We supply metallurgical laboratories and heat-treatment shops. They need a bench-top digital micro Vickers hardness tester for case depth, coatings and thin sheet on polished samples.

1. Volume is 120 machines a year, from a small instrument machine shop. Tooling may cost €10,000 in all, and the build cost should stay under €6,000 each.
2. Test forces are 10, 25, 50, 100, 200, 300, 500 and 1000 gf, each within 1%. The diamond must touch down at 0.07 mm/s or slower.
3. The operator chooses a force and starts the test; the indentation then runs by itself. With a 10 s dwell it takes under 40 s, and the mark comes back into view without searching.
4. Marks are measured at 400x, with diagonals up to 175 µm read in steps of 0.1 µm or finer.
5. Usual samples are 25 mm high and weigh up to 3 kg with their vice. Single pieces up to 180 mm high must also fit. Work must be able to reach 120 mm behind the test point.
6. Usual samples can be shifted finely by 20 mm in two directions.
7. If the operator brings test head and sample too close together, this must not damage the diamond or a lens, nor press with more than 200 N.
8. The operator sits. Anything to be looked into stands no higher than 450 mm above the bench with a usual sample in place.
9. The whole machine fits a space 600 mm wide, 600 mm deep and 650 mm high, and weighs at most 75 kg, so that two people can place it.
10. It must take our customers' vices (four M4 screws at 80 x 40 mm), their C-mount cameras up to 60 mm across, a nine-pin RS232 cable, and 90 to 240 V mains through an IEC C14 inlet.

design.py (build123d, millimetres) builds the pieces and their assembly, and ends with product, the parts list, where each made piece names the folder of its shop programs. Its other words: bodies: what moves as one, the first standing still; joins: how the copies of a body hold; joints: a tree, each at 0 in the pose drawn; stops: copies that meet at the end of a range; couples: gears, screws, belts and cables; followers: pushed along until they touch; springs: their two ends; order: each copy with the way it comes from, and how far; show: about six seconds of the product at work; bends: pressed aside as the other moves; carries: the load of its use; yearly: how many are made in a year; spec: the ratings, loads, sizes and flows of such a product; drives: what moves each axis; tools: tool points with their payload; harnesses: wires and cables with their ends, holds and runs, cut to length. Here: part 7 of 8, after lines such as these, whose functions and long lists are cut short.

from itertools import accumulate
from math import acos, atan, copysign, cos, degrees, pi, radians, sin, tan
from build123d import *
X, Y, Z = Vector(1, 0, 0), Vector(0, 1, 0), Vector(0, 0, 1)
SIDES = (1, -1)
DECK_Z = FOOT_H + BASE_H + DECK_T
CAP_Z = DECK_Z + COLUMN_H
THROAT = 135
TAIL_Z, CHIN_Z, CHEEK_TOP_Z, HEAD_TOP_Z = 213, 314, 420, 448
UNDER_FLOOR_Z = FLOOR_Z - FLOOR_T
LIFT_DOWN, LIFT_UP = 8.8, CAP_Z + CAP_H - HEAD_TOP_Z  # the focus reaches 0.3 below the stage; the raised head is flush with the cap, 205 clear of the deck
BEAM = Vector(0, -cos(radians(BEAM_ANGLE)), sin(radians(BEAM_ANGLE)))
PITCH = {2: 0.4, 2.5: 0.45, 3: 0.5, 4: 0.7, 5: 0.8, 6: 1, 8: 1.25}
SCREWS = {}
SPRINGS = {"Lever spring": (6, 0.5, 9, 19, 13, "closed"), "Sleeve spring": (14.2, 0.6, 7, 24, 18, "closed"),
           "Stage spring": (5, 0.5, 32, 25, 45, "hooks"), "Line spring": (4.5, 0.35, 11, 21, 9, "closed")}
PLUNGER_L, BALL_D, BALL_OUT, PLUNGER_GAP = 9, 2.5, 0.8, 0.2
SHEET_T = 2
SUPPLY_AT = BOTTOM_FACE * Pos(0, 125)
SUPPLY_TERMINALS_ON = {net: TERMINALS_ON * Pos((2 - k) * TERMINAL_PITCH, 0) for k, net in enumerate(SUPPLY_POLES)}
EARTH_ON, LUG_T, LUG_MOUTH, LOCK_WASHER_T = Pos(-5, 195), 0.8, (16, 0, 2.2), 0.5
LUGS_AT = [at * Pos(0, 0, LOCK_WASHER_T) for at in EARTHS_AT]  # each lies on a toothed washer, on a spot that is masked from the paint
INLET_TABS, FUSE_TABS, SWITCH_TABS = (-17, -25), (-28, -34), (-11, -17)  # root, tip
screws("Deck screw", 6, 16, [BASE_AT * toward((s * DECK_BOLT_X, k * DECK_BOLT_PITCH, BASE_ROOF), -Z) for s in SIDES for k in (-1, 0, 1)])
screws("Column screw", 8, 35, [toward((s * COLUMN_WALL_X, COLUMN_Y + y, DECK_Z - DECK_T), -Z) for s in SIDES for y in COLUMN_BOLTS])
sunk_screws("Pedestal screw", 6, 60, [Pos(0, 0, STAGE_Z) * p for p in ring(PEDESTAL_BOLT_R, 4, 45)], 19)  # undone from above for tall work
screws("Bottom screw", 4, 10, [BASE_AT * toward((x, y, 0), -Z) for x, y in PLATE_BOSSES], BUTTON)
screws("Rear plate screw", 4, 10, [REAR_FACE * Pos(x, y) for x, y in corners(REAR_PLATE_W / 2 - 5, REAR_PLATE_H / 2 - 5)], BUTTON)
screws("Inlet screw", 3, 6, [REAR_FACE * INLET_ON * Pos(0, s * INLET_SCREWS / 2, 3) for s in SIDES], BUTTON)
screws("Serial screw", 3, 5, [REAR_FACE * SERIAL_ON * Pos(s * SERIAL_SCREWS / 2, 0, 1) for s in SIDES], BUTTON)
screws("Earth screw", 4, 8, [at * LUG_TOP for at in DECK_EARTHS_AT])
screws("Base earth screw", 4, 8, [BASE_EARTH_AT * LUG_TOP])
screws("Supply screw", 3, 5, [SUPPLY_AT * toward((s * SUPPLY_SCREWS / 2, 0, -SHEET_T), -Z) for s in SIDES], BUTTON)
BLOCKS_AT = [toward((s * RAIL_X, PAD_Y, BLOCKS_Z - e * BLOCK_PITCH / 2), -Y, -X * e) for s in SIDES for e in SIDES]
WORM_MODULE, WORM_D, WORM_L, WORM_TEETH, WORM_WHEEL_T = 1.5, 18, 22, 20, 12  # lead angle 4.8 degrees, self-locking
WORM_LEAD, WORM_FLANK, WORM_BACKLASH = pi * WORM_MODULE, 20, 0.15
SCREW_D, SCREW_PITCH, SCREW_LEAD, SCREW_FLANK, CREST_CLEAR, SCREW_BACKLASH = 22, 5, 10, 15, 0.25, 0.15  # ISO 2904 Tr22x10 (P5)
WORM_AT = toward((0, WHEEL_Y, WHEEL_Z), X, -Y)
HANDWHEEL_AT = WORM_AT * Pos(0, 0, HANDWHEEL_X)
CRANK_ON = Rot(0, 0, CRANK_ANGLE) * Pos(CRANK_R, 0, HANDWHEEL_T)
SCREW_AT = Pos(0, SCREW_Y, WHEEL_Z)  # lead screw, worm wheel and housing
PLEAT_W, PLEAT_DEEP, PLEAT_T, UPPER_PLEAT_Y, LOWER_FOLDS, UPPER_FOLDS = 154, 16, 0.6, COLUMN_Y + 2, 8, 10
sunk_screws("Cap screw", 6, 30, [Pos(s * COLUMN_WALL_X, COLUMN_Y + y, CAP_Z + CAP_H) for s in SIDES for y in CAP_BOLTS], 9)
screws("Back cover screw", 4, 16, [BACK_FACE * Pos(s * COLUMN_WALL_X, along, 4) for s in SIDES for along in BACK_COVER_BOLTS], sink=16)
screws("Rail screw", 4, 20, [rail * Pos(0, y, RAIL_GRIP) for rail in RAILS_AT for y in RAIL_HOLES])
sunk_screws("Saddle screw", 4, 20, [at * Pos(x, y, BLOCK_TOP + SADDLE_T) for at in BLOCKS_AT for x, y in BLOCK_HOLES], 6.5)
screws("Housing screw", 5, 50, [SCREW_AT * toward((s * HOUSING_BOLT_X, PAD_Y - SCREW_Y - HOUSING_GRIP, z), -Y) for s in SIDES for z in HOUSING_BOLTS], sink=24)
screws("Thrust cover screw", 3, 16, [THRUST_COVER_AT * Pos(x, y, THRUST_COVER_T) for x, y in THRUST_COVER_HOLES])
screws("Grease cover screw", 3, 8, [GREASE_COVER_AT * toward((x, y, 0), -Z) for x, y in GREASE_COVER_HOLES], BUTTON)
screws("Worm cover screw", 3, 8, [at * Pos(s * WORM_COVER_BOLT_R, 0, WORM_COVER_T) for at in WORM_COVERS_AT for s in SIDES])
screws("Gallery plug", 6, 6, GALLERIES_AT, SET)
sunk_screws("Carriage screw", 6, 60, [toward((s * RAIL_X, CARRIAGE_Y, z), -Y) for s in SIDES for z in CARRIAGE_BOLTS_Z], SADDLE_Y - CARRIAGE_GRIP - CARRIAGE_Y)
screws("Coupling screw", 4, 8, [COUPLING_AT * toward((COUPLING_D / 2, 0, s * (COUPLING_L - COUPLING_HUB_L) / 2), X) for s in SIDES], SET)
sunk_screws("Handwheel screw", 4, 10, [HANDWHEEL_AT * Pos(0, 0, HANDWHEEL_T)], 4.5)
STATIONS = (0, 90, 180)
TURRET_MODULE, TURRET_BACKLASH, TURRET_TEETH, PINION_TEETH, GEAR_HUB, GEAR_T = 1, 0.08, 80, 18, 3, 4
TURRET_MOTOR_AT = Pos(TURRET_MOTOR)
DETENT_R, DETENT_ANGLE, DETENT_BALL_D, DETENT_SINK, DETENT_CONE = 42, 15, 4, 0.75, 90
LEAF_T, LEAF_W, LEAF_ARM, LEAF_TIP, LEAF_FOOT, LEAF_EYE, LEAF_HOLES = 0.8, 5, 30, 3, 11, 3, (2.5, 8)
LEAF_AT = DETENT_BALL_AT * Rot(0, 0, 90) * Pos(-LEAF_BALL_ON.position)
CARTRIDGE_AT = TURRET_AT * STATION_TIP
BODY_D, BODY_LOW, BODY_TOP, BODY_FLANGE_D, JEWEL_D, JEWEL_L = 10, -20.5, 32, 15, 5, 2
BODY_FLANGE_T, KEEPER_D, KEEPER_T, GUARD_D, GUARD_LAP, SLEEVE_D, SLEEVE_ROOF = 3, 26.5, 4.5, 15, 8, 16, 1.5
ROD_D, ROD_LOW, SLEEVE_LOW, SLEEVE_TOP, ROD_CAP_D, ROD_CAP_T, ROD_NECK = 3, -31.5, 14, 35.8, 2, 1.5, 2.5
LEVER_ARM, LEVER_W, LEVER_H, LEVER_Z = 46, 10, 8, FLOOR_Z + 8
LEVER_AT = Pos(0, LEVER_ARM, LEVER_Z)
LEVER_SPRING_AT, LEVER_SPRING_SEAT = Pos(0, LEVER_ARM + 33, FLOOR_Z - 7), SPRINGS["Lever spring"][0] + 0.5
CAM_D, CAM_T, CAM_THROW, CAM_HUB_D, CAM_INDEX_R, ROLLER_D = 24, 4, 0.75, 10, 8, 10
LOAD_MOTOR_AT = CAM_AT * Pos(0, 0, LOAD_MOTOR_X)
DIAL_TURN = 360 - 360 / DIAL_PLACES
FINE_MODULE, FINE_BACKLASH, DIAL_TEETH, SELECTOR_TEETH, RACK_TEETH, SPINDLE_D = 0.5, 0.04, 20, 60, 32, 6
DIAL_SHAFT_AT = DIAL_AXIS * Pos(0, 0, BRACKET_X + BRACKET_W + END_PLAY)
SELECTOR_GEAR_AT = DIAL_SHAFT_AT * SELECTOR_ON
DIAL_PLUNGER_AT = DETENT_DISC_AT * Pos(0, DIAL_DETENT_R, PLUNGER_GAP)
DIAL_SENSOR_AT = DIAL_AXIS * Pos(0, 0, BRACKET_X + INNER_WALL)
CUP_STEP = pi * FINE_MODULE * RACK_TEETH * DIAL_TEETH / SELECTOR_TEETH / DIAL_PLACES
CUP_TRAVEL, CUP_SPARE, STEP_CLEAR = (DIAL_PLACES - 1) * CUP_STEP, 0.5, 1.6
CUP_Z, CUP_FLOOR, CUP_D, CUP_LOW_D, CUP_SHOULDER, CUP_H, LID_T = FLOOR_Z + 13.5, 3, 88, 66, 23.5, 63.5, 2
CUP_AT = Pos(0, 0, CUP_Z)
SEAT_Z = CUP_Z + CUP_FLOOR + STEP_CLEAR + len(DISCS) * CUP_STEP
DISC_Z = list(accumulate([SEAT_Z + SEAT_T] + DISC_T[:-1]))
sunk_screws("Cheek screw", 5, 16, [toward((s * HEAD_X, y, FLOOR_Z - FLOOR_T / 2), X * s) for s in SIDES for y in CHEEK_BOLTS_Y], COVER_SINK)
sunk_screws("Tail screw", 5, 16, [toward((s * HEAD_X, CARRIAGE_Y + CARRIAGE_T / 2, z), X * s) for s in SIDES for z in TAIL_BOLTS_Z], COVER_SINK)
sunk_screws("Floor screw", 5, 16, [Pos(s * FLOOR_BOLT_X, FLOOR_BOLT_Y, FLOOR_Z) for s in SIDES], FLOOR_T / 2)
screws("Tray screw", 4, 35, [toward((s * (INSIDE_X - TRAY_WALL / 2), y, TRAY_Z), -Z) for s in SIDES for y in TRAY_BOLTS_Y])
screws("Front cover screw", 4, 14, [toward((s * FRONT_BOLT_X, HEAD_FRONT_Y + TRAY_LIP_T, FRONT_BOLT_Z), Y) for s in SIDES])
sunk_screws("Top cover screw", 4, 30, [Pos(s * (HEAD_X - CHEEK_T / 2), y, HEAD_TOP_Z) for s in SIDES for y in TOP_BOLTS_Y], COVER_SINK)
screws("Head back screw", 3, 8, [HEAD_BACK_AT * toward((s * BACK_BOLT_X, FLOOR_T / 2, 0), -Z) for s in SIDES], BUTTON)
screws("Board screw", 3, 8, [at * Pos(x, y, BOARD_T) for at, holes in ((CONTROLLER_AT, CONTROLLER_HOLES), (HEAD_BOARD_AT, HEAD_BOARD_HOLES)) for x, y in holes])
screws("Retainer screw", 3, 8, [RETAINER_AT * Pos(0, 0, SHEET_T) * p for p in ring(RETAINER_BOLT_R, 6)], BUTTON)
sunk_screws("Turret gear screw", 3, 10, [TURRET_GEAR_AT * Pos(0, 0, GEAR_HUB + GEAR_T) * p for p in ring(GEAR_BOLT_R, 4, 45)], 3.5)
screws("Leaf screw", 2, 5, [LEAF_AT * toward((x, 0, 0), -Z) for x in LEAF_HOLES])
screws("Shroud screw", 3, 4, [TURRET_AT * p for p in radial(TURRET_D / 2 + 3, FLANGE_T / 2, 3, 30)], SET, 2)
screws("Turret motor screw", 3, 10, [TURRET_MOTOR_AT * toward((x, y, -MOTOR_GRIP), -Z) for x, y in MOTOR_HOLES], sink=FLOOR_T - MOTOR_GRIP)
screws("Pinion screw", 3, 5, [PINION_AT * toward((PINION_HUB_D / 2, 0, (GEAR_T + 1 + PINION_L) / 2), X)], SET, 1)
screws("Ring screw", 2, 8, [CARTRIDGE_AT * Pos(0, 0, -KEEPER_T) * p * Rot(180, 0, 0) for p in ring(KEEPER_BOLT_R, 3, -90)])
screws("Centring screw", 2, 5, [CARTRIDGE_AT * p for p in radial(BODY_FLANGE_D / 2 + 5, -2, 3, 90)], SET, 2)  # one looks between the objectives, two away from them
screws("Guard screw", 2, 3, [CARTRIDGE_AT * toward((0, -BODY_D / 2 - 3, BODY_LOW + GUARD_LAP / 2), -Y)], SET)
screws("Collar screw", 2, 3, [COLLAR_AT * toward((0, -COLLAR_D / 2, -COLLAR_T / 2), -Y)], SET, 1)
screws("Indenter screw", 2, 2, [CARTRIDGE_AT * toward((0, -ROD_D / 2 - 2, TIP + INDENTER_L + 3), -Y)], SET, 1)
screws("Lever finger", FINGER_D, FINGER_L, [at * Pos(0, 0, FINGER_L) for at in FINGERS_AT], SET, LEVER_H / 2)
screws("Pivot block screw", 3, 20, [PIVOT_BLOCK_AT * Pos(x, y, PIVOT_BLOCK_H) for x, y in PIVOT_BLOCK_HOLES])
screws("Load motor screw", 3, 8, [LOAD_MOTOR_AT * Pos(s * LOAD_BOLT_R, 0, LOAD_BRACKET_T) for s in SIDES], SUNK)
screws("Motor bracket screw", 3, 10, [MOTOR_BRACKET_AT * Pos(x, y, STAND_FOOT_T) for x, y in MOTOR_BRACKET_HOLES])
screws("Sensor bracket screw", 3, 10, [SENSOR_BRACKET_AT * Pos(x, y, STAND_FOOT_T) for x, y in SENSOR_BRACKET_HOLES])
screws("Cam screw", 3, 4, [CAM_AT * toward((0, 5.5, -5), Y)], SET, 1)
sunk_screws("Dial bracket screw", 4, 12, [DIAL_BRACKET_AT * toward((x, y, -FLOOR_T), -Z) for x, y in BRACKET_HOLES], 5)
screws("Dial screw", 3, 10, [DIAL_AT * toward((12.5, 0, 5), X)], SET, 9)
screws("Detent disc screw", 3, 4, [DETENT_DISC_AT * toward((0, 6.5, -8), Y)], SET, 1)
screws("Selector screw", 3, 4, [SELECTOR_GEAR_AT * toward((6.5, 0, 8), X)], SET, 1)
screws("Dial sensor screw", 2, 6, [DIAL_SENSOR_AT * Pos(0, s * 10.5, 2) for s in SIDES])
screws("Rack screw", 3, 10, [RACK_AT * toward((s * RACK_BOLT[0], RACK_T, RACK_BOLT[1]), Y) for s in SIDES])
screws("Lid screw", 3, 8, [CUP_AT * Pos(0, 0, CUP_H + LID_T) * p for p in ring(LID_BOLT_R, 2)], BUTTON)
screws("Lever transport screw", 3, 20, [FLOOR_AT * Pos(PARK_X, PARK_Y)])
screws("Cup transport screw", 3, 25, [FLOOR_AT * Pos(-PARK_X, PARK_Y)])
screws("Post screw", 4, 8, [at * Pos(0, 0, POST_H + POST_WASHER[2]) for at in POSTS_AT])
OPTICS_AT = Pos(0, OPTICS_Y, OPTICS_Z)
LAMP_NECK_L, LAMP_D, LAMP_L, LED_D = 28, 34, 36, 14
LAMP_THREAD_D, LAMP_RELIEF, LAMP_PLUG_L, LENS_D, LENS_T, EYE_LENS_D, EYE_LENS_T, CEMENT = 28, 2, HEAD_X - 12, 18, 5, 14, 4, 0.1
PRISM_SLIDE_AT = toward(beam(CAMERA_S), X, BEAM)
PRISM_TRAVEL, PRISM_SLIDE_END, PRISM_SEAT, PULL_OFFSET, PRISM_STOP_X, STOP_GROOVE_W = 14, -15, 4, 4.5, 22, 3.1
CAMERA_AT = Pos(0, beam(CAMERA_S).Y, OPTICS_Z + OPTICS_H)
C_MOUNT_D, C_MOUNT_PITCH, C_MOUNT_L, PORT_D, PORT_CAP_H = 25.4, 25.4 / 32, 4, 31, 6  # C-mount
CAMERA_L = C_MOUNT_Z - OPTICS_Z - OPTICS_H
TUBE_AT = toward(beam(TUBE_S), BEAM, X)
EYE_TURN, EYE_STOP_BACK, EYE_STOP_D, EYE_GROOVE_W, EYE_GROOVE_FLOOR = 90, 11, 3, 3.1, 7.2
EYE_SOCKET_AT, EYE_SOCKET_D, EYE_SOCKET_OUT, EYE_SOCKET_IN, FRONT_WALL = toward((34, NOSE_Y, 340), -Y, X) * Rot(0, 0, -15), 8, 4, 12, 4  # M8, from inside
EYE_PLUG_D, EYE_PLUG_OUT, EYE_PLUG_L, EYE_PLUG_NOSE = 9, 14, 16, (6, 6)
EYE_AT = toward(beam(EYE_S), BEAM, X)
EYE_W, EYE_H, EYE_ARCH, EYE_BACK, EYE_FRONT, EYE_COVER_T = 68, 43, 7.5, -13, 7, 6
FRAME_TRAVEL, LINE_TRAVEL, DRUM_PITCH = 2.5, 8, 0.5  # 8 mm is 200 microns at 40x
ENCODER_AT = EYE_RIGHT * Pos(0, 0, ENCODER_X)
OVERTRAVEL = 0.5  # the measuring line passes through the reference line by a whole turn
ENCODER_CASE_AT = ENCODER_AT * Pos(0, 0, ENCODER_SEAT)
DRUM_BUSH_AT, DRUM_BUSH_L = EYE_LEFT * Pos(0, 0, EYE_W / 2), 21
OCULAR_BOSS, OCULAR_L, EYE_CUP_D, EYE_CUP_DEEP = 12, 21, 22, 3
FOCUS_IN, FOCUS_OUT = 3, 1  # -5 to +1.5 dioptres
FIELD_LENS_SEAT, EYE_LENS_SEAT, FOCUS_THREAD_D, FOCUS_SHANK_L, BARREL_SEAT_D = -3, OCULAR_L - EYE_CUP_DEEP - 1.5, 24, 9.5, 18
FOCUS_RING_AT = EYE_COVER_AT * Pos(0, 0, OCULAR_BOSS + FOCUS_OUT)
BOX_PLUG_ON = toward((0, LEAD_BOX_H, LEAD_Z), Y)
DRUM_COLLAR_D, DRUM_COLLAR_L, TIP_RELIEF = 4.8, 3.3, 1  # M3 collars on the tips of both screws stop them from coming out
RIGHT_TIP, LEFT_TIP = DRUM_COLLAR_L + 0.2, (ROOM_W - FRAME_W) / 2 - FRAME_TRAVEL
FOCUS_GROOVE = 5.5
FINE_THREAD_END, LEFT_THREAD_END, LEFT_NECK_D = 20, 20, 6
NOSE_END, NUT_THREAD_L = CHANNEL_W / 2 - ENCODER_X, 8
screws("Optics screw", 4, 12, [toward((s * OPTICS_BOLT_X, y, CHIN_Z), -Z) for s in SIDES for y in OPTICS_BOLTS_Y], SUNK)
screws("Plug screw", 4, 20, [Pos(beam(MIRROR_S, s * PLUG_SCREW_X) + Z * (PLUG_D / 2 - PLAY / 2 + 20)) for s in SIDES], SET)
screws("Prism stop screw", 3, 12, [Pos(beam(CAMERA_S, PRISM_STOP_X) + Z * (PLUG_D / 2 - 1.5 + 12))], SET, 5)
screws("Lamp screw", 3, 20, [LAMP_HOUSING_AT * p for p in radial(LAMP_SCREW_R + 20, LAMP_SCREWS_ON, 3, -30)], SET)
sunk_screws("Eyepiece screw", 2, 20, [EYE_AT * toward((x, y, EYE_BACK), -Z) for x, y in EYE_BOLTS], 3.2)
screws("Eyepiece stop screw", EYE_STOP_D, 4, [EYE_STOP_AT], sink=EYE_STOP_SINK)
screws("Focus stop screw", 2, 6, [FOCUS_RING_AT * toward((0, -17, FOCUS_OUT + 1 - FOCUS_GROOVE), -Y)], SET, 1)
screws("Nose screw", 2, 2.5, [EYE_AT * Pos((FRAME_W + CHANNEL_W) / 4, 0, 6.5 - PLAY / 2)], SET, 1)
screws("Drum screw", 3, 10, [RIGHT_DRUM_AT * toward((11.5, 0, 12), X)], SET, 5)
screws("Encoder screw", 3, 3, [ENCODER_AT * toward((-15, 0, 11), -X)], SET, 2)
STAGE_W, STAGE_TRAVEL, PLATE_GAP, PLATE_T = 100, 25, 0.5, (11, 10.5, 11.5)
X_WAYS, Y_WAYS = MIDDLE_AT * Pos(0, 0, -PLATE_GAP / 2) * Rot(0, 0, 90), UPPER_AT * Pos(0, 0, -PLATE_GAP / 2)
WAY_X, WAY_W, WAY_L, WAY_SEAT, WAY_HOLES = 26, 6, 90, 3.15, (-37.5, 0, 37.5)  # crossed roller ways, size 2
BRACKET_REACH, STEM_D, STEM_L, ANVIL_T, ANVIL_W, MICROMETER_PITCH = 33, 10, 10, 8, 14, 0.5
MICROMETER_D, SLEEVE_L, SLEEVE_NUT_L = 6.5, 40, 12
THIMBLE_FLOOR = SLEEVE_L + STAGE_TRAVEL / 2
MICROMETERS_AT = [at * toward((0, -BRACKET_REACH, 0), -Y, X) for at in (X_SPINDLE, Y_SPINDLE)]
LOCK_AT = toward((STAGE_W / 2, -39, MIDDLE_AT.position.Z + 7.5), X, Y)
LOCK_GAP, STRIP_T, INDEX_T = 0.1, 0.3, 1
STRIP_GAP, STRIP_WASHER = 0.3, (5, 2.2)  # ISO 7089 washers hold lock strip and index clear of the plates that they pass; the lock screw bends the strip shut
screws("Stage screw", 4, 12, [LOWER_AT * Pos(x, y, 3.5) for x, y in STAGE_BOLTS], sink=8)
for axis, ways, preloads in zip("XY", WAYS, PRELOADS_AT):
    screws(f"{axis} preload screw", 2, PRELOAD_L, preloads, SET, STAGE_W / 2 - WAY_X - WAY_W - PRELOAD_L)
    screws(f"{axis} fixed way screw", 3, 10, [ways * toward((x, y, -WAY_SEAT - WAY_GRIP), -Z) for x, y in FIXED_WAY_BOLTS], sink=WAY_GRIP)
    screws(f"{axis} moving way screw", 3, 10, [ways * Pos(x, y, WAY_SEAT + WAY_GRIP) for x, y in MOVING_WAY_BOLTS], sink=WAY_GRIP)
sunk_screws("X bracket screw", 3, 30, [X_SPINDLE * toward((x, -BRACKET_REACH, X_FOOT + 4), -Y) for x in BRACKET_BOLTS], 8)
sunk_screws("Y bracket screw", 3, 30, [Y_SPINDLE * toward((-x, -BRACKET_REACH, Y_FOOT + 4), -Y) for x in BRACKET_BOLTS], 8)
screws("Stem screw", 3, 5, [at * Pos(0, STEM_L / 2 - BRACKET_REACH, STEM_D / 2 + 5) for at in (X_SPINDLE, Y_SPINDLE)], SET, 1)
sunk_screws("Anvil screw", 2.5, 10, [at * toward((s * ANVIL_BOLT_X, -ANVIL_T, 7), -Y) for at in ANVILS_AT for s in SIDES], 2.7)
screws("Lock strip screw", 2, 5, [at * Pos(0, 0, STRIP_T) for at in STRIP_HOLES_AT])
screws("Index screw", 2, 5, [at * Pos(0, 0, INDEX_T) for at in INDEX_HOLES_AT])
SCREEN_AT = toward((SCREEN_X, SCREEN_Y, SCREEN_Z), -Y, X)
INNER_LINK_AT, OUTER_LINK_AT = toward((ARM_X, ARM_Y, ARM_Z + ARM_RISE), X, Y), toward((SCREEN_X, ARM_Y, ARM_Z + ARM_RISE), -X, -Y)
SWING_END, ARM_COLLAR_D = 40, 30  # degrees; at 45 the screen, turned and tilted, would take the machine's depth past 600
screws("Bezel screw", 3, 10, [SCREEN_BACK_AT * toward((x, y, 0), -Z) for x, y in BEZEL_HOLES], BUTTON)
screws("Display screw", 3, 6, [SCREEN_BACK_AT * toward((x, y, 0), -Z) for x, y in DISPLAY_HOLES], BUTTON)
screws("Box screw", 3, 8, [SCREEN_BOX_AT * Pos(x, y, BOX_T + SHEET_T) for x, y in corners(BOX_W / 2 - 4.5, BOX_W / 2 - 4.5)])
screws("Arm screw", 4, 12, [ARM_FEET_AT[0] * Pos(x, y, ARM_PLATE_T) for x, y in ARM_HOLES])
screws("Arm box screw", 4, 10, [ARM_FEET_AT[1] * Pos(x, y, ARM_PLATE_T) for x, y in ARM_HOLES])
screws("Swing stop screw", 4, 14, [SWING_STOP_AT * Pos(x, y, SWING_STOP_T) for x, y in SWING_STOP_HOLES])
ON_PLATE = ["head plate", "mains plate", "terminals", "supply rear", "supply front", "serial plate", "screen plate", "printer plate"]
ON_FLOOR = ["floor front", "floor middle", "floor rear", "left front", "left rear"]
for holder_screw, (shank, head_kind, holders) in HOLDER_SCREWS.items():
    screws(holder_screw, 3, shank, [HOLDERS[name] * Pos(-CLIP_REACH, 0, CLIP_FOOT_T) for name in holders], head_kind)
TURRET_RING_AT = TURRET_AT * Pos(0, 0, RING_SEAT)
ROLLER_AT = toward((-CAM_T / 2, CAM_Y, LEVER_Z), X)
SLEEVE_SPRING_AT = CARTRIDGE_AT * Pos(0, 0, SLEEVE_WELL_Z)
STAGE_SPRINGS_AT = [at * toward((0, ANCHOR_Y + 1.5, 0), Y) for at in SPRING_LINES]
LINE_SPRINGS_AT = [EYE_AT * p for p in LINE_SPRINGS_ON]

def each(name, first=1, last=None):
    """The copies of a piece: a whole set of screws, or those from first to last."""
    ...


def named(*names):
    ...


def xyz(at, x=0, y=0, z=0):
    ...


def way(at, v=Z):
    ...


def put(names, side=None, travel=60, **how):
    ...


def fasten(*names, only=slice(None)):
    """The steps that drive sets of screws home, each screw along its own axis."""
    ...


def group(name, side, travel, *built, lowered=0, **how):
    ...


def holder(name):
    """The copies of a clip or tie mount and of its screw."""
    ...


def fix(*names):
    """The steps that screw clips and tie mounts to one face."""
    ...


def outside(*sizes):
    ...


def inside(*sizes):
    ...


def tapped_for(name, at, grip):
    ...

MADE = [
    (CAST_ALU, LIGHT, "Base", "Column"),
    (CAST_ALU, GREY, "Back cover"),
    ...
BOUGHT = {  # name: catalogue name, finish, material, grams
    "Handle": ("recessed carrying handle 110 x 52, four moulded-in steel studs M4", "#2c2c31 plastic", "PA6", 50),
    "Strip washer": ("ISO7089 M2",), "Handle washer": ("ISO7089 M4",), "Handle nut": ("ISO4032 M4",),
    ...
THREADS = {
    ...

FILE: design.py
    "Optics block": [inside(20, 1, 0, -8, OPTICS_AT.inverse() * TUBE_AT), inside(16, 1, 0, -7.5, OPTICS_AT.inverse() * CAMERA_AT)],
    "Eyepiece tube": [outside(20, 1, -2, -6)],
    "Camera tube": [outside(16, 1, -2, -6), outside(C_MOUNT_D, C_MOUNT_PITCH, CAMERA_L + 1.2, CAMERA_L + C_MOUNT_L)],
    "Port cap": [inside(C_MOUNT_D, C_MOUNT_PITCH, 0, C_MOUNT_L)],
    "Prism slide": [inside(3, 0.5, 0, 6, Pos(PULL_OFFSET, 0, PRISM_SLIDE_END))], "Pull rod": [outside(3, 0.5, -1, -5)],
    "Lamp tube": [outside(LAMP_THREAD_D, 1, LAMP_RELIEF, LAMP_RELIEF + LENS_T, Pos(0, 0, LAMP_NECK_L))], "Lamp housing": [inside(LAMP_THREAD_D, 1, 0, 9)],
    "Eyepiece socket": [outside(EYE_SOCKET_D, 0.5, EYE_SOCKET_OUT, -FRONT_WALL), inside(EYE_PLUG_NOSE[0], 0.5, EYE_SOCKET_OUT, EYE_SOCKET_OUT - EYE_PLUG_NOSE[1] - 1)],
    "Socket nut": [inside(EYE_SOCKET_D, 0.5, 0, 2)], "Eyepiece plug": [outside(EYE_PLUG_NOSE[0], 0.5, EYE_SOCKET_OUT, EYE_SOCKET_OUT - EYE_PLUG_NOSE[1])],
    "Eyepiece body": [inside(8, 0.75, 0, -4, EYE_AT.inverse() * DRUM_BUSH_AT)],
    "Eyepiece cover": [inside(FOCUS_THREAD_D, 1, 0, OCULAR_BOSS)], "Focus ring": [outside(FOCUS_THREAD_D, 1, -FOCUS_GROOVE, -FOCUS_SHANK_L)],
    "Measuring nut": [inside(4, DRUM_PITCH, NOSE_END + RIGHT_TIP, NOSE_END + RIGHT_TIP + NUT_THREAD_L)], "Encoder housing": [inside(10, 0.75, 0, -4.5, BOX_PLUG_ON)],
    "Box plug": [outside(10, 0.75, 0, -3)], "Measuring screw": [outside(3, 0.5, 0, RIGHT_TIP - TIP_RELIEF), outside(4, DRUM_PITCH, RIGHT_TIP, FINE_THREAD_END)],
    "Drum bush": [outside(8, 0.75, -1.2, -4), inside(4, DRUM_PITCH, -4, 8)], "Drum collar": [inside(3, 0.5, 0, DRUM_COLLAR_L)],
    "Left drum": [outside(3, 0.5, 0, LEFT_TIP - TIP_RELIEF), outside(4, DRUM_PITCH, LEFT_TIP, LEFT_THREAD_END)],
    "Fixed way": [inside(3, 0.5, -WAY_SEAT, WAY_W - WAY_SEAT, Pos(WAY_W / 2, y)) for y in WAY_HOLES],
    "Moving way": [inside(3, 0.5, WAY_SEAT, WAY_SEAT - WAY_W, Pos(-WAY_W / 2, y)) for y in WAY_HOLES],
    "Micrometer sleeve": [inside(MICROMETER_D, MICROMETER_PITCH, SLEEVE_L, SLEEVE_L - SLEEVE_NUT_L)],
    "Micrometer thimble": [outside(MICROMETER_D, MICROMETER_PITCH, THIMBLE_FLOOR, THIMBLE_FLOOR - STAGE_TRAVEL - SLEEVE_NUT_L)],
    "Lock screw": [outside(3, 0.5, 0, -6)],
    "Display": tapped_for("Display screw", SCREEN_AT, SHEET_T),
}
PIECES = {name: {"folder": name.lower().replace(" ", "_"), "material": material, "finish": finish} for material, finish, *names in MADE for name in names}
PIECES |= {name: dict(zip(("bought", "finish", "material", "grams"), words)) for name, words in BOUGHT.items()}
PIECES |= {name: {"bought": f"{kind} M{d}x{length}"} for name, (kind, d, length, sink, places) in SCREWS.items()}
for piece, listed in THREADS.items():
    PIECES[piece]["threads"] = listed
PIECES["Lock strip"]["flexible"] = True

OBJECTIVES = ("Objective 40x", "Objective 40x lenses", "Objective 10x", "Objective 10x lenses")
BODIES = {
    "frame": ["Base-1"],

    "handwheel": named("Worm shaft", each("Worm bearing inner", 1, 2), "Coupling", "Coupling screw", "Handwheel shaft", "Shaft clip",
                       "Handwheel", "Handwheel key", "Handwheel screw", "Crank pin"),
    "crank handle": ["Crank handle-1"],
    "lead screw": named("Lead screw", each("Thrust bearing inner", 1, 2), "Top bearing inner", "Worm wheel", "Wheel key", "Locknut"),
    "head": named("Saddle", each("Rail block", 1, 4), "Saddle screw", each("Grease nipple", 1, 5), "Gallery plug", "Lift nut", each("Nut pin", 1, 2), "Carriage", "Carriage screw",
                  *map(holder, ["carriage low", "carriage high", *ON_FLOOR]), "Floor plate", "Floor screw",
                  "Right cheek", "Left cheek", "Cheek screw", "Tail screw", "Front cover", each("Cover dowel", 1, 2), "Front cover screw", "Top cover",
                  "Top cover screw", "Head back", "Head back screw", "Head board", each("Standoff", 5, 8), each("Board screw", 5, 8), "Turret tray", "Tray screw",
                  "Turret bearing outer", "Bearing retainer", "Retainer screw", "Turret motor", "Turret motor screw", "Detent leaf", "Leaf screw",
                  "Plunger", "Lock spacer", "Lever transport screw", "Cup transport screw", "Dial stop pin",
                  each("Proximity sensor", 1, 4), each("Sensor nut", 1, 4), each("Pivot bearing outer", 1, 2), "Pivot block", "Pivot block screw", "Lever spring",
                  "Load motor", "Load motor screw", "Motor bracket", "Motor bracket screw", "Sensor bracket", "Sensor bracket screw", "Guide bush", each("Cup post", 1, 2),
                  each("Post washer", 1, 2), "Post screw", "Dial bracket", "Dial bracket screw", "Dial sensor", "Dial sensor screw", "Optics block", "Optics screw",
                  "Mirror holder", "Half mirror", "Plug screw", "Prism stop screw", "Camera tube", "Relay lens", "Port cap", "Lamp tube", "Condenser", "Lamp housing",
                  "LED", "Heat carrier", "Lamp screw", "Lamp lead bush", "Grommet", "Eyepiece tube", "Eyepiece stop screw", "Eyepiece socket", "Socket nut", "Eyepiece plug"),
    "turret": named("Turret", "Turret bearing inner", "Turret gear", "Turret gear screw", "Shroud", "Shroud screw", *OBJECTIVES,
                    each("Turret prism", 1, 2), "Cartridge body", each("Jewel bush", 1, 2), "Guide pin", "Cartridge ring", "Ring screw", "Centring screw",
                    "Nose guard", "Guard screw", "Lens guard 40x", "Lens guard 10x", "Sleeve spring"),
    "turret rotor": named("Turret motor shaft", "Turret pinion", "Pinion screw"),
    "turret detent": ["Detent ball-1"],
    "dial detent": ["Plunger ball-1"],
    "sleeve": ["Lifting sleeve-1"],
    "indenter": named("Indenter rod", "Rod cap", "Rod collar", "Collar screw", "Indenter holder", "Indenter", "Indenter screw"),
    "cam": named("Load motor shaft", "Cam", "Cam screw"),
    "lever": named("Lever", "Lever finger", "Pivot pin", each("Pivot shim", 1, 2), each("Pivot bearing inner", 1, 2), "Roller pin", "Roller inner", each("Roller shim", 1, 2)),
    "roller": ["Roller outer-1"],
    "weight shaft": named("Weight shaft", "Weight seat", "Seat clip", "Cross pin"),
    **{name.lower(): named(name) for name in WEIGHTS},
    "cup": named("Weight cup", each("Cup bush", 1, 2), "Cup lid", "Lid screw", "Rack", "Rack screw"),
    "selector": named("Rack shaft", "Selector gear", "Selector screw"),
    "dial": named("Dial shaft", "Detent disc", "Detent disc screw", "Force dial", "Dial screw"),
    "dial sensor": ["Dial sensor rotor-1"],
    "camera prism": named("Prism slide", "Camera prism", "Slide ring", "Pull rod"),
    "eyepiece": named("Eyepiece body", "Eyepiece barrel", each("Friction ring", 1, 2), "Eyepiece cover", "Eyepiece screw", "Focus stop screw", "Drum bush", "Entry button",
                      "Button wire sleeve", each("Line spring", 1, 2)),
    "focus ring": named("Focus ring", "Field lens", "Eye lens"),
    "left drum": named("Left drum", "Drum collar-2"),
    "both lines": named("Line carriage", "Line plate-1", "Encoder housing", "Measuring nut", "Nose screw", "Encoder", "Encoder screw", "Box plug", "Button lead bush",
                        "Encoder lead bush", "Drum index pin", each("Line spring", 3, 4)),
    "encoder rotor": ["Encoder rotor-1"],
    "right drum": named("Measuring screw", "Drum collar-1", "Right drum", "Drum guide", "Drum screw"),
    "measuring line": named("Line slide", "Line plate-2"),
    "x micrometer": ["Micrometer thimble-1"], "y micrometer": ["Micrometer thimble-2"], "stage lock": ["Lock screw-1"],
    "stage x": named("Stage middle", each("Moving way", 1, 2), "X moving way screw", each("Fixed way", 3, 4), "Y fixed way screw", "Y preload screw",
                     "Stop pin-1", "Anchor pin-2", "Stage spring-2", "Y bracket", "Y bracket screw", "Micrometer sleeve-2", "Stem screw-2", "Stage anvil-1",
                     each("Anvil screw", 1, 2), "Stage index", "Index screw", each("Strip washer", 3, 4)),
    "stage y": named("Stage top", each("Moving way", 3, 4), "Y moving way screw", "Stop pin-2", "Stage anvil-2", each("Anvil screw", 3, 4), "Lock strip", "Lock strip screw",
                     each("Strip washer", 1, 2)),
    "arm swing": ["Inner arm link-1"], "screen tilt": ["Outer arm link-1"],
    "screen swivel": named("Arm foot-2", "Arm box screw", "Screen box", "Screen back", "Bezel", "Display", "USB socket", "Bezel screw", "Display screw", "Box screw", "Gland-2"),
}


def joint(name, kind, on, at, axis, span=None, **more):
    """A joint has the name of the body that it moves."""
    return {"name": name, "type": kind, "on": on, "moves": name, "at": xyz(at), "axis": list(axis), **({"range": list(span)} if span else {}), **more}


LIFT_PER_TURN = SCREW_LEAD / WORM_TEETH
STROKE = 2 * CAM_THROW
SLEEVE_ROOM = SLEEVE_TOP - SLEEVE_ROOF - BODY_TOP
ROD_ROOM = SLEEVE_TOP - ROD_NECK - BODY_TOP
SEAT_ROOM = SEAT_Z - CUP_Z - CUP_FLOOR
STAGE_TURN = 360 * STAGE_TRAVEL / 2 / MICROMETER_PITCH
JOINTS = [
    joint("handwheel", "hinge", "frame", WORM_AT, -X, (-360 * LIFT_DOWN / LIFT_PER_TURN, 360 * LIFT_UP / LIFT_PER_TURN)),
    joint("crank handle", "hinge", "handwheel", HANDWHEEL_AT * CRANK_ON, X),
    joint("lead screw", "hinge", "frame", SCREW_AT, -Z),
    joint("head", "slide", "frame", BLOCKS_AT[0], Z, (-LIFT_DOWN, LIFT_UP)),
    joint("turret", "hinge", "head", TURRET_RING_AT, Z, (0, STATIONS[-1])),
    joint("turret rotor", "hinge", "head", TURRET_MOTOR_AT, Z),
    joint("cam", "hinge", "head", LOAD_MOTOR_AT, X, (0, 180), after={"turret": 90}),  # the controller's interlock, by station and cam sensors
    joint("lever", "hinge", "head", LEVER_AT, X, (0, degrees(STROKE / LEVER_ARM))),
    joint("roller", "hinge", "lever", ROLLER_AT, X),
    joint("sleeve", "slide", "turret", SLEEVE_SPRING_AT, Z, (-SLEEVE_ROOM, 0)),
    joint("indenter", "slide", "turret", CARTRIDGE_AT, Z, (-ROD_ROOM, 0)),
    joint("dial", "hinge", "head", DIAL_SHAFT_AT, X, (0, DIAL_TURN), holds_by=["Plunger ball-1", "Detent disc-1"]),
    joint("turret detent", "hinge", "head", LEAF_AT * Pos(0, 0, LEAF_T / 2), way(LEAF_AT, Y), (0, degrees(2 * DETENT_SINK / LEAF_ARM)), flexes="Detent leaf-1"),
    joint("dial detent", "slide", "head", DIAL_PLUNGER_AT, X, (0, BALL_OUT)),
    joint("dial sensor", "hinge", "head", DIAL_SENSOR_AT, X),
    joint("selector", "hinge", "head", SELECTOR_GEAR_AT, -X),
    joint("cup", "slide", "head", CUP_AT, Z, (0, CUP_TRAVEL)),
    joint("weight shaft", "slide", "cup", CUP_AT * Pos(0, 0, CUP_H), Z, (-SEAT_ROOM, 0)),
    *[joint(name.lower(), "slide", "weight shaft", Pos(0, 0, z), Z, (0, (k + 1) * CUP_STEP)) for k, (name, z) in enumerate(zip(WEIGHTS, DISC_Z))],
    joint("camera prism", "slide", "head", PRISM_SLIDE_AT, -X, (0, PRISM_TRAVEL), holds_by=["Slide ring-1", "Optics block-1"]),
    joint("eyepiece", "hinge", "head", EYE_AT * Pos(0, 0, EYE_BACK), BEAM, (-EYE_TURN, 0), holds_by=["Friction ring-1", "Eyepiece tube-1"]),
    joint("focus ring", "screw", "eyepiece", FOCUS_RING_AT, BEAM, (-360 * FOCUS_IN, 360 * FOCUS_OUT), pitch=1),
    joint("left drum", "screw", "eyepiece", DRUM_BUSH_AT, X, (-360 * FRAME_TRAVEL / DRUM_PITCH, 360 * FRAME_TRAVEL / DRUM_PITCH), pitch=DRUM_PITCH),
    joint("both lines", "slide", "eyepiece", EYE_AT, X, (-FRAME_TRAVEL, FRAME_TRAVEL)),
    joint("right drum", "screw", "both lines", ENCODER_AT, X, (-360 * OVERTRAVEL / DRUM_PITCH, 360 * LINE_TRAVEL / DRUM_PITCH), pitch=DRUM_PITCH),
    joint("encoder rotor", "hinge", "both lines", ENCODER_CASE_AT, X),
    joint("measuring line", "slide", "both lines", EYE_AT, X, (-OVERTRAVEL, LINE_TRAVEL)),
    joint("x micrometer", "screw", "frame", MICROMETERS_AT[0], X, (-STAGE_TURN, STAGE_TURN), pitch=MICROMETER_PITCH),
    joint("stage x", "slide", "frame", X_WAYS, X, (-STAGE_TRAVEL / 2, STAGE_TRAVEL / 2)),
    joint("y micrometer", "screw", "stage x", MICROMETERS_AT[1], Y, (-STAGE_TURN, STAGE_TURN), pitch=MICROMETER_PITCH),
    joint("stage y", "slide", "stage x", Y_WAYS, Y, (-STAGE_TRAVEL / 2, STAGE_TRAVEL / 2)),
    joint("stage lock", "screw", "stage x", LOCK_AT, -X, (0, 360 * (LOCK_GAP + STRIP_GAP) / PITCH[3]), pitch=PITCH[3]),
    joint("arm swing", "hinge", "frame", INNER_LINK_AT, Z, (-12, SWING_END), holds_by=["Arm foot-1", "Inner arm link-1"]),
    joint("screen tilt", "hinge", "arm swing", INNER_LINK_AT * Pos(0, 0, 70), X, (-20, 10), holds_by=["Inner arm link-1", "Outer arm link-1"]),
    joint("screen swivel", "hinge", "screen tilt", OUTER_LINK_AT, Z, (-3, 45), holds_by=["Outer arm link-1", "Arm foot-2"]),
]
STOPS = [{"joint": name, "at": at, "between": [a, b]} for name, at, a, b in (
    ("head", -LIFT_DOWN, "Lift nut-1", "Thrust cover-1"), ("head", LIFT_UP, "Saddle-1", "Buffer-1"),
    ("cup", 0, "Weight cup-1", "Cup post-1"), *[("dial", at, "Force dial-1", "Dial stop pin-1") for at in (0, DIAL_TURN)],
    ("camera prism", 0, "Prism slide-1", "Prism stop screw-1"), ("camera prism", PRISM_TRAVEL, "Prism slide-1", "Prism stop screw-1"),
    ("indenter", 0, "Rod collar-1", "Cartridge body-1"), ("weight shaft", -SEAT_ROOM, "Weight seat-1", "Weight cup-1"),
    *[("eyepiece", at, "Eyepiece barrel-1", "Eyepiece stop screw-1") for at in (-EYE_TURN, 0)],
    ("both lines", -FRAME_TRAVEL, "Encoder housing-1", "Eyepiece body-1"), ("measuring line", LINE_TRAVEL, "Line slide-1", "Line carriage-1"),
    ("focus ring", 360 * FOCUS_OUT, "Focus ring-1", "Focus stop screw-1"), ("focus ring", -360 * FOCUS_IN, "Focus ring-1", "Eyepiece cover-1"),
    ("left drum", -360 * FRAME_TRAVEL / DRUM_PITCH, "Drum collar-2", "Drum bush-1"),
    ("arm swing", SWING_END, "Inner arm link-1", "Swing stop-1"),
    ("right drum", 360 * LINE_TRAVEL / DRUM_PITCH, "Drum collar-1", "Measuring nut-1"), ("right drum", -360 * OVERTRAVEL / DRUM_PITCH, "Right drum-1", "Encoder housing-1"),
    *[(name, s * STAGE_TRAVEL / 2, pin, bed) for name, pin, bed in (("stage x", "Stop pin-1", "Stage base-1"), ("stage y", "Stop pin-2", "Stage middle-1")) for s in SIDES])]
COUPLES = [
    {"follows": "lead screw", "drive": "handwheel", "ratio": 1 / WORM_TEETH, "between": ["Worm wheel-1", "Worm shaft-1"]},
    {"follows": "head", "drive": "lead screw", "ratio": SCREW_LEAD / 360, "between": ["Lift nut-1", "Lead screw-1"], "starts": SCREW_LEAD // SCREW_PITCH},
    {"follows": "turret rotor", "drive": "turret", "ratio": -TURRET_TEETH / PINION_TEETH, "between": ["Turret pinion-1", "Turret gear-1"]},
    {"follows": "selector", "drive": "dial", "ratio": DIAL_TEETH / SELECTOR_TEETH, "between": ["Selector gear-1", "Dial shaft-1"]},
    {"follows": "dial sensor", "drive": "dial", "ratio": 1, "between": ["Dial sensor rotor-1", "Dial shaft-1"]},
    {"follows": "cup", "drive": "selector", "ratio": pi * FINE_MODULE * RACK_TEETH / 360, "between": ["Rack-1", "Rack shaft-1"]},
    {"follows": "encoder rotor", "drive": "right drum", "ratio": 1, "between": ["Encoder rotor-1", "Measuring screw-1"]},
]
FOLLOWERS = [{"joint": name, "between": named(*pair), "toward": side} for name, side, *pair in (
    ("turret detent", -1, "Detent ball", "Turret"), ("dial detent", -1, "Plunger ball", "Detent disc"),
    ("lever", 1, "Roller outer", "Cam"), ("sleeve", 1, "Lifting sleeve", "Lever finger-1"), ("indenter", -1, "Rod cap", "Lifting sleeve"),
    ("weight shaft", -1, "Cross pin", "Lever"), *[(name.lower(), -1, name, "Weight cup") for name in WEIGHTS],
    ("both lines", -1, "Line carriage", "Left drum"), ("measuring line", 1, "Line slide", "Measuring screw"),
    ("stage x", 1, "Stage anvil-1", "Micrometer thimble-1"), ("stage y", -1, "Stage anvil-2", "Micrometer thimble-2"))]
SPRUNG = [{"copy": copy, "from": [a, xyz(at)], "to": [b, xyz(at, z=SPRINGS[copy[:-2]][4])]} for copy, at, a, b in (
    ("Lever spring-1", LEVER_SPRING_AT, "head", "lever"), ("Sleeve spring-1", SLEEVE_SPRING_AT, "turret", "sleeve"),
    ("Stage spring-1", STAGE_SPRINGS_AT[0], "frame", "stage x"), ("Stage spring-2", STAGE_SPRINGS_AT[1], "stage x", "stage y"),
    *[(f"Line spring-{k + 1}", at, "both lines", "eyepiece" if k < 2 else "measuring line") for k, at in enumerate(LINE_SPRINGS_AT)])]
SPRUNG += [{"copy": "Lower bellows-1", "from": ["frame", [0, THROAT + PLEAT_DEEP / 2, DECK_Z]], "to": ["head", [0, THROAT + PLEAT_DEEP / 2, TAIL_Z]]},
           {"copy": "Upper bellows-1", "from": ["frame", [0, UPPER_PLEAT_Y + PLEAT_DEEP / 2, CAP_Z]], "to": ["head", [0, UPPER_PLEAT_Y + PLEAT_DEEP / 2, UNDER_FLOOR_Z]]}]
JOINS = [[copy, named(host)[0], how] for how, host, *held in (
    ("snap", "Base", "Printer"), ("snap", "Rear plate", "Mains switch"), ("snap", "Left cheek", "Grommet"),
    ("snap", "Bottom plate", "Beeper"), ("snap", "Lamp housing", "Lamp lead bush"), ("snap", "Deck", each("Deck grommet", 1, 2)), ("snap", "Bezel", "USB socket"),
    ("press", "Bottom plate", each("Standoff", 1, 4), "Earth stud-1"), ("press", "Rear plate", "Earth stud-2"), ("press", "Head back", each("Standoff", 5, 8)),  # self-clinched
    ("press", "Mains inlet", "Inlet boot"), ("press", "Fuse holder", "Fuse boot"), ("press", "Mains switch", "Switch boot"),
    ("press", "Column", each("Column dowel", 1, 4), "Shaft bush", "Column grommet"),
    ("press", "Lead screw", each("Thrust bearing inner", 1, 2), "Top bearing inner", "Wheel key"),
    ("press", "Worm shaft", each("Worm bearing inner", 1, 2)), ("press", "Handwheel shaft", "Handwheel key"),
    ("press", "Right cheek", "Cover dowel-1", "Dial stop pin"), ("press", "Left cheek", "Cover dowel-2"), ("press", "Floor plate", "Guide bush"),
    ("press", "Cartridge body", each("Jewel bush", 1, 2)), ("press", "Weight cup", each("Cup bush", 1, 2)),
    ("glue", "Cartridge body", "Guide pin"), ("glue", "Floor plate", "Lock spacer"), ("glue", "Detent leaf", "Detent ball"),
    ("press", "Lever", "Pivot pin", "Roller pin"), ("press", "Pivot pin", each("Pivot bearing inner", 1, 2)), ("press", "Roller pin", "Roller inner"),
    ("press", "Weight shaft", "Weight seat", "Cross pin"),
    ("press", "Stage base", "Anchor pin-1"), ("press", "Stage middle", "Stop pin-1", "Anchor pin-2"), ("press", "Stage top", "Stop pin-2"),
    ("press", "Encoder housing", "Measuring nut", "Button lead bush", "Encoder lead bush", "Drum index pin"), ("press", "Right drum", "Drum guide"),
    ("press", "Eyepiece body", "Button wire sleeve"),
    ("glue", "Turret", each("Turret prism", 1, 2)), ("glue", "Mirror holder", "Half mirror"), ("glue", "Prism slide", "Camera prism"),
    ("press", "Lift nut", each("Nut pin", 1, 2)), ("rests", "Lift nut", "Saddle"),
    # retaining compound
    ("glue", "Pivot block", each("Pivot bearing outer", 1, 2)), ("glue", "Eyepiece body", "Eyepiece barrel"),
    ("glue", "Objective 40x", "Lens guard 40x"), ("glue", "Objective 10x", "Lens guard 10x"),
    # thread locker
    ("glue", "Stage base", "X preload screw"), ("glue", "Stage middle", "Y preload screw"), ("glue", "Lead screw", "Locknut"), ("glue", "Handwheel shaft", "Handwheel screw"),
    ("glue", "Coupling", "Coupling screw"), ("glue", "Saddle", "Gallery plug"), ("glue", "Lever", "Lever finger"), ("glue", "Encoder housing", "Encoder screw"),
    ("glue", "Handwheel", "Crank pin"), ("glue", "Turret pinion", "Pinion screw"), ("glue", "Cam", "Cam screw"), ("glue", "Selector gear", "Selector screw"),
    ("glue", "Detent disc", "Detent disc screw"), ("glue", "Force dial", "Dial screw"), ("glue", "Dial bracket", "Plunger"), ("glue", "Turret tray", "Leaf screw"),
    ("glue", "Indenter rod", "Rod cap", "Indenter holder"), ("glue", "Optics block", "Prism stop screw", "Eyepiece tube"), ("glue", "Eyepiece body", "Drum bush"),
    ("glue", "Eyepiece cover", "Focus stop screw"), ("glue", "Measuring screw", "Drum collar-1"), ("glue", "Left drum", "Drum collar-2"), ("glue", "Right drum", "Drum screw"),
    # cement and adhesive strips
    ("glue", "Heat carrier", "LED"), ("glue", "Lamp tube", "Condenser"), ("glue", "Camera tube", "Relay lens"), ("glue", "Focus ring", "Field lens", "Eye lens"),
    ("glue", "Objective 40x", "Objective 40x lenses"), ("glue", "Objective 10x", "Objective 10x lenses"),  # set in cells by the objectives' maker
    ("glue", "Deck", "Lower bellows"), ("glue", "Column cap", "Upper bellows"),  # their other ends are stuck to the carriage
    ("glue", "Eyepiece body", "Entry button"), ("glue", "Line carriage", "Line plate-1"), ("glue", "Line slide", "Line plate-2")) for copy in named(*held)]


def rings(name, k=1):
    return (f"{name} inner-{k}", f"{name} outer-{k}")


EYE_UP = Vector(way(EYE_AT, Y))
ORDER = [
    # frame, on a stand that leaves the base open from below
    put("Deck"), *group("column", Z, 40, put("Column"), put(each("Column dowel", 1, 2), -Z), put(each("Column dowel", 3, 4), Z)),
    put("Pedestal", Z), *fasten("Column screw", "Pedestal screw"), put(each("Deck grommet", 1, 2), Z), put("Base", -Z), *fasten("Deck screw"),
    *fix("mains rear", "mains deck", "serial deck", "screen deck", "printer deck"), *fix("column low", "column high"),
    put(each("Handle", 1, 2), X), put(each("Handle", 3, 4), -X),
    *[put(each(name, first, first + 7), side, 10) for name in ("Handle washer", "Handle nut") for first, side in ((1, -X), (9, X))], put("Printer", -X),
    *group("rear panel", Y, 60, put("Rear plate"), put("Earth stud-2", Y), put("Earth washer-8", -Y), put("Earth lug-8", -Y), put("Earth nut-2", -Y),
           put(("Mains switch", "Fuse holder", "Mains inlet", "Serial socket"), Y), put("Fuse nut", -Y),
           *fasten("Inlet screw", "Serial screw"), put(("Inlet boot", "Fuse boot", "Switch boot"), -Y)), *fasten("Rear plate screw"),
    put(each("Earth washer", 1, 6), -Z), put(each("Earth lug", 1, 6), -Z, 20), *fasten("Earth screw", "Base earth screw"),
    # lift
    put(("Rail-1", each("Rail block", 1, 2)), -Y, 130), put(("Rail-2", each("Rail block", 3, 4)), -Y, 130),
    *[put((each("Rail screw", k, k + 1), each("Rail screw", k + 4, k + 5)), -Y, 22, aside=dict(zip(each("Rail block", 1, 4), [[0, 0, low], [0, 0, high]] * 2)))
      for k, low, high in ((1, 100, 90), (3, -5, -20))],
    *group("lift drive", -Y, 115, put("Worm housing"), put(rings("Thrust bearing"), Z), put(rings("Thrust bearing", 2), Z), put("Thrust cover", Z),
           *fasten("Thrust cover screw"),
           *group("spindle", Z, 80, put("Lead screw"),
                  *group("saddle", Z, 230, put("Saddle"), put(each("Grease nipple", 1, 5), Y), *fasten("Gallery plug"),
                         *group("nut", -Z, 100, put("Lift nut"), put(each("Nut pin", 1, 2), Z)), lead=SCREW_LEAD, at=xyz(SCREW_AT)),
                  put(rings("Top bearing"), Z)),  # pressed on while the screw's foot stands on the anvil
           {"put": ["Wheel key-1"], "path": [[4, 0, 0], [0, 0, -60]]}, put("Worm wheel", -Z), put("Locknut", -Z), put("Grease cover", -Z), *fasten("Grease cover screw"),
           put("Worm shaft", X, 70, lead=WORM_LEAD, at=xyz(WORM_AT)), put(rings("Worm bearing"), X), put(rings("Worm bearing", 2), -X),
           put("Worm cover-1", X), put("Worm cover-2", -X), *fasten("Worm cover screw"), put("Coupling", X)),
    *fasten("Housing screw", "Saddle screw"), put("Shaft bush", X), put("Handwheel shaft", X), put("Shaft clip", -Y, 20), *fasten("Coupling screw"),
    put("Handwheel key", -Y, 10), put("Handwheel", X), *fasten("Handwheel screw"), put("Crank handle", X), put("Crank pin", X),
    *fix("web"), put("Clip spacer", -Y), *fix("riser"), *fix("deck rear", "deck front"),
    *group("carriage", -Y, 110, put("Carriage"), *fix("carriage low", "carriage high")), *fasten("Carriage screw"),
    *group("cap", Z, 40, put("Column cap"), put(each("Buffer", 1, 2), -Z)), *fasten("Cap screw"),
    put("Lower bellows", -Y, 85), put("Upper bellows", -Y, 85),
    # stage: on each axis the moving ways are screwed down against their land, and the fixed ways are preloaded before they are locked
    *group("stage", -Y, 200, put("Stage middle"), put(("Stop pin-1", "Anchor pin-2"), Z),
           *[put((f"Fixed way-{k}", f"Moving way-{k}"), -Z) for k in (1, 2)], *fasten("X moving way screw"),
           *[put((f"Fixed way-{k}", f"Moving way-{k}"), Z) for k in (3, 4)], put("Stage spring-2", Z, 15),
           *group("stage top", Z, 8, put("Stage top"), put("Stop pin-2", -Z)), *fasten("Y moving way screw", "Y preload screw", "Y fixed way screw"),
           *group("stage base", -Z, 15, put("Stage base"), put("Anchor pin-1", Z), put("Stage spring-1", Z, 20)), *fasten("X preload screw", "X fixed way screw")),
    put("Stage screw", Z, 50),
    put("Stage anvil-1", X), put("Stage anvil-2", -Y), *fasten("Anvil screw"), put("X bracket", X), put("Y bracket", -Y), *fasten("X bracket screw", "Y bracket screw"),
    put(("Micrometer sleeve-1", "Micrometer thimble-1"), X), put(("Micrometer sleeve-2", "Micrometer thimble-2"), -Y), *fasten("Stem screw"),
    put(each("Strip washer", 1, 2), X), put("Lock strip", X), *fasten("Lock strip screw"), put("Lock screw", X),
    put(each("Strip washer", 3, 4), -Y), put("Stage index", -Y), *fasten("Index screw"),
    # head
    *group("head", -Y, 250,
           put("Floor plate"), put(("Guide bush", "Lock spacer", "Lever spring", each("Cup post", 1, 2), each("Proximity sensor", 1, 2)), Z), put(each("Sensor nut", 1, 2), Z),
           *fix(*ON_FLOOR),
           put(("Turret motor", "Turret motor shaft"), Z), *fasten("Turret motor screw"), put("Turret pinion", -Z), *fasten("Pinion screw"),
           *group("lever", Z, 40, put("Lever"), put(rings("Roller"), Z), put(each("Roller shim", 1, 2), Z), put("Roller pin", X), *fasten("Lever finger"), put("Pivot block", -Z),
                  put(each("Pivot shim", 1, 2), Z), put("Pivot pin", X), put(rings("Pivot bearing"), X), put(rings("Pivot bearing", 2), -X)),
           *fasten("Pivot block screw", "Lever transport screw", "Cup transport screw"),
           *group("cup", Z, 90, put("Weight cup"), put("Cup bush-1", -Z), put("Cup bush-2", Z), put("Rack", Y), *fasten("Rack screw")),
           put(each("Post washer", 1, 2), Z), *fasten("Post screw"),
           *group("selector", Y, 100, put("Dial bracket"), put(("Dial sensor", "Dial sensor rotor"), -Y), *fasten("Dial sensor screw"), put("Detent disc", -Y), put("Dial shaft", X),
                  *fasten("Detent disc screw"), put(("Plunger", "Plunger ball"), X), put("Rack shaft", -X), put("Selector gear", X), *fasten("Selector screw")),
           *fasten("Dial bracket screw"), put("Motor bracket", Z), *fasten("Motor bracket screw"),
           *group("tray", -Z, 80, put("Turret tray"), put(rings("Turret bearing"), Z), put("Bearing retainer", Z), *fasten("Retainer screw"),
                  *group("detent", -Z, 20, put("Detent leaf"), put("Detent ball", -Z)), *fasten("Leaf screw"),
                  put("Turret", -Z), put(each("Turret prism", 1, 2), Z), put("Turret gear", Z), *fasten("Turret gear screw"),
                  *group("cartridge", -Z, 80, put("Cartridge body"), put(("Jewel bush-1", "Guide pin"), -Z), put("Jewel bush-2", Z),
                         *group("rod", -Z, 80, put("Indenter rod"), put("Rod collar", -Z), *fasten("Collar screw"),
                                put("Indenter holder", -Z), put("Indenter", -Z), *fasten("Indenter screw"))),
                  put("Cartridge ring", -Z), *fasten("Ring screw"), put("Sleeve spring", Z), put("Lifting sleeve", Z), put("Rod cap", Z),
                  put("Nose guard", -Z), *fasten("Guard screw"), put(OBJECTIVES, -Z), *fasten("Centring screw"), put("Shroud", -Z), *fasten("Shroud screw"),
                  put(("Lens guard 40x", "Lens guard 10x"), -Z),
                  *group("optics", Z, 60, put("Optics block"), *group("mirror", X, 50, put("Mirror holder"), put("Half mirror", -X)),
                         *group("camera prism", -X, 75, put("Prism slide"), put("Camera prism", EYE_UP), put("Slide ring", -X)),
                         *fasten("Prism stop screw"), *fasten("Plug screw", only=slice(1)),
                         *group("camera tube", Z, 60, put("Camera tube"), put("Relay lens", -Z))), *fasten("Optics screw")),
           *fasten("Tray screw"),
           *group("head back", Y, 40, put("Head back"), put(each("Standoff", 5, 8), Y), put("Head board", -Y), *fasten("Board screw", only=slice(4, 8))),
           *fasten("Head back screw"), lowered=40),  # over the end of the head cable
    *fasten("Floor screw"), put(("Load motor", "Load motor shaft"), -X, 80), *fasten("Load motor screw"), put("Cam", X, 80), *fasten("Cam screw"),
    put("Sensor bracket", X, 80), *fasten("Sensor bracket screw"), put(each("Proximity sensor", 3, 4), X, 80), put(each("Sensor nut", 3, 4), X, 80),
    put("Right cheek", X), put("Left cheek", -X), *fasten("Cheek screw", "Tail screw"), put(each("Cover dowel", 1, 2), -Y),
    *group("front", -Y, 60, put("Front cover"), put("Eyepiece socket", Y), put("Socket nut", -Y)), *fasten("Front cover screw"), put("Eyepiece tube", BEAM),
    put("Pull rod", -X, 90), put("Lamp tube", -X, 90), *fasten("Plug screw", only=slice(1, 2)), put("Condenser", -X),
    *group("lamp", -X, 40, put("Lamp housing"), put("Lamp lead bush", Y), put("Heat carrier", X), put("LED", X), *fasten("Lamp screw")), put("Grommet", -X, 20),
    put("Dial stop pin", X), put("Force dial", X), *fasten("Dial screw"),
    *group("weight shaft", Z, 120, put("Weight shaft"), put("Seat clip", X, 15), put("Weight seat", Z, 90), put("Cross pin", X)),
    *[put(name, Z, 90) for name in WEIGHTS], put("Cup lid", Z), *fasten("Lid screw"), put("Top cover", Z), *fasten("Top cover screw"), put("Port cap", Z),
    # eyepiece
    *group("eyepiece", BEAM, 40, put("Eyepiece body"), put("Eyepiece barrel", -BEAM), put("Friction ring-1", -BEAM), put("Friction ring-2", -BEAM),
           put("Button wire sleeve", X), put("Drum bush", -X), put("Left drum", -X), put("Drum collar-2", X, 10),
           *group("lines", BEAM, 30, put("Line carriage"), put("Line plate-1", BEAM), *group("line", BEAM, 30, put("Line slide"), put("Line plate-2", -BEAM),
                  put(each("Line spring", 3, 4), -X)), put(each("Line spring", 1, 2), X)),
           *group("encoder housing", X, 60, put("Encoder housing"), put("Measuring nut", X), put("Button lead bush", -X), put("Encoder lead bush", -BEAM), put("Drum index pin", EYE_UP),
                  put("Measuring screw", X, 80), put("Drum collar-1", -X)),
           *fasten("Nose screw"), put(("Encoder", "Encoder rotor"), X), *fasten("Encoder screw"), *group("right drum", X, 60, put("Right drum"), put("Drum guide", -X)),
           *fasten("Drum screw"), put("Entry button", -EYE_UP), put("Box plug", -EYE_UP),
           put("Eyepiece cover", BEAM), *fasten("Eyepiece screw"),
           *group("ocular", BEAM, 30, put("Focus ring"), put("Eye lens", -BEAM), put("Field lens", -BEAM)), *fasten("Focus stop screw")),
    *fasten("Eyepiece stop screw"), {"put": ["Eyepiece plug-1"], "path": [[0, -8, 0], [0, 0, -40]]},
    # screen and back cover
    put("Column grommet", -X, 20), put("Gland-1", X), put(("Arm foot-1", "Inner arm link", "Outer arm link", "Arm foot-2"), X), *fasten("Arm screw"),
    put("Swing stop", X), *fasten("Swing stop screw"),
    *group("screen", -Y, 60, put("Bezel"), put("Display", Y), put("USB socket", -Z),
           *group("screen back", Y, 40, put("Screen back"), put("Screen box", Y), *fasten("Box screw"), put("Gland-2", Y)), *fasten("Display screw", "Bezel screw")),
    *fasten("Arm box screw"), put("Back cover", Y), *fasten("Back cover screw"),
    # the electronics are plugged and tried on a shelf under the base, then lifted into it
    *group("electronics", -Z, 60, put("Bottom plate"), put((each("Standoff", 1, 4), "Earth stud", "Beeper"), -Z), *fix(*ON_PLATE), put(("Power supply", "Controller board"), Z),
           put("Earth washer-7", Z), put("Earth lug-7", Z), put("Earth nut", Z), *fasten("Supply screw"), *fasten("Board screw", only=slice(4))), *fasten("Bottom screw"),
    *[step for k in range(1, 5) for step in group(f"foot {k}", -Z, 40, put(f"Foot-{k}"), put(f"Foot nut-{k}", Z))],
]


# ---------------------------------------------------------------- wiring: a run lists its ends and holds, the free lengths between them and the points it is led by
def end(copy, by, at, out=Z, row=X, **more):
    return {"on": copy, "by": by, "at": xyz(at), "out": way(at, out), "row": way(at, row), **more}


def tab(copy, at, pin, tabs):
    """A crimped receptacle, pushed on as far as the tab's root; its boot is threaded on before crimping."""
    return end(copy, "spade 4.8", at * Pos(*pin, tabs[0]), -Z, X if tabs is INLET_TABS else Y, fitted_in_place=True)


def lug(k, **more):
    return end(f"Earth washer-{k}", "ring M4", LUGS_AT[k - 1] * Pos(LUG_MOUTH), X, Z, drawn=f"Earth lug-{k}", **more)


def terminal(net):
    return end("Power supply-1", "ring M3.5", SUPPLY_AT * SUPPLY_TERMINALS_ON[net], Y, Z, after=PLATE_BUILT)


def controller(ref, **more):
    return {"board": "Controller board-1", "ref": ref, "after": PLATE_BUILT, **more}


def head_board(ref, **more):
    return {"board": "Head board-1", "ref": ref, **more}


def passing(at, along=Z, **how):
    return {"at": xyz(at), "along": way(at, along), **how}


def strip(at, along=Z, **more):
    """Where a cable's jacket ends."""
    return passing(at, along, by="strip", **more)
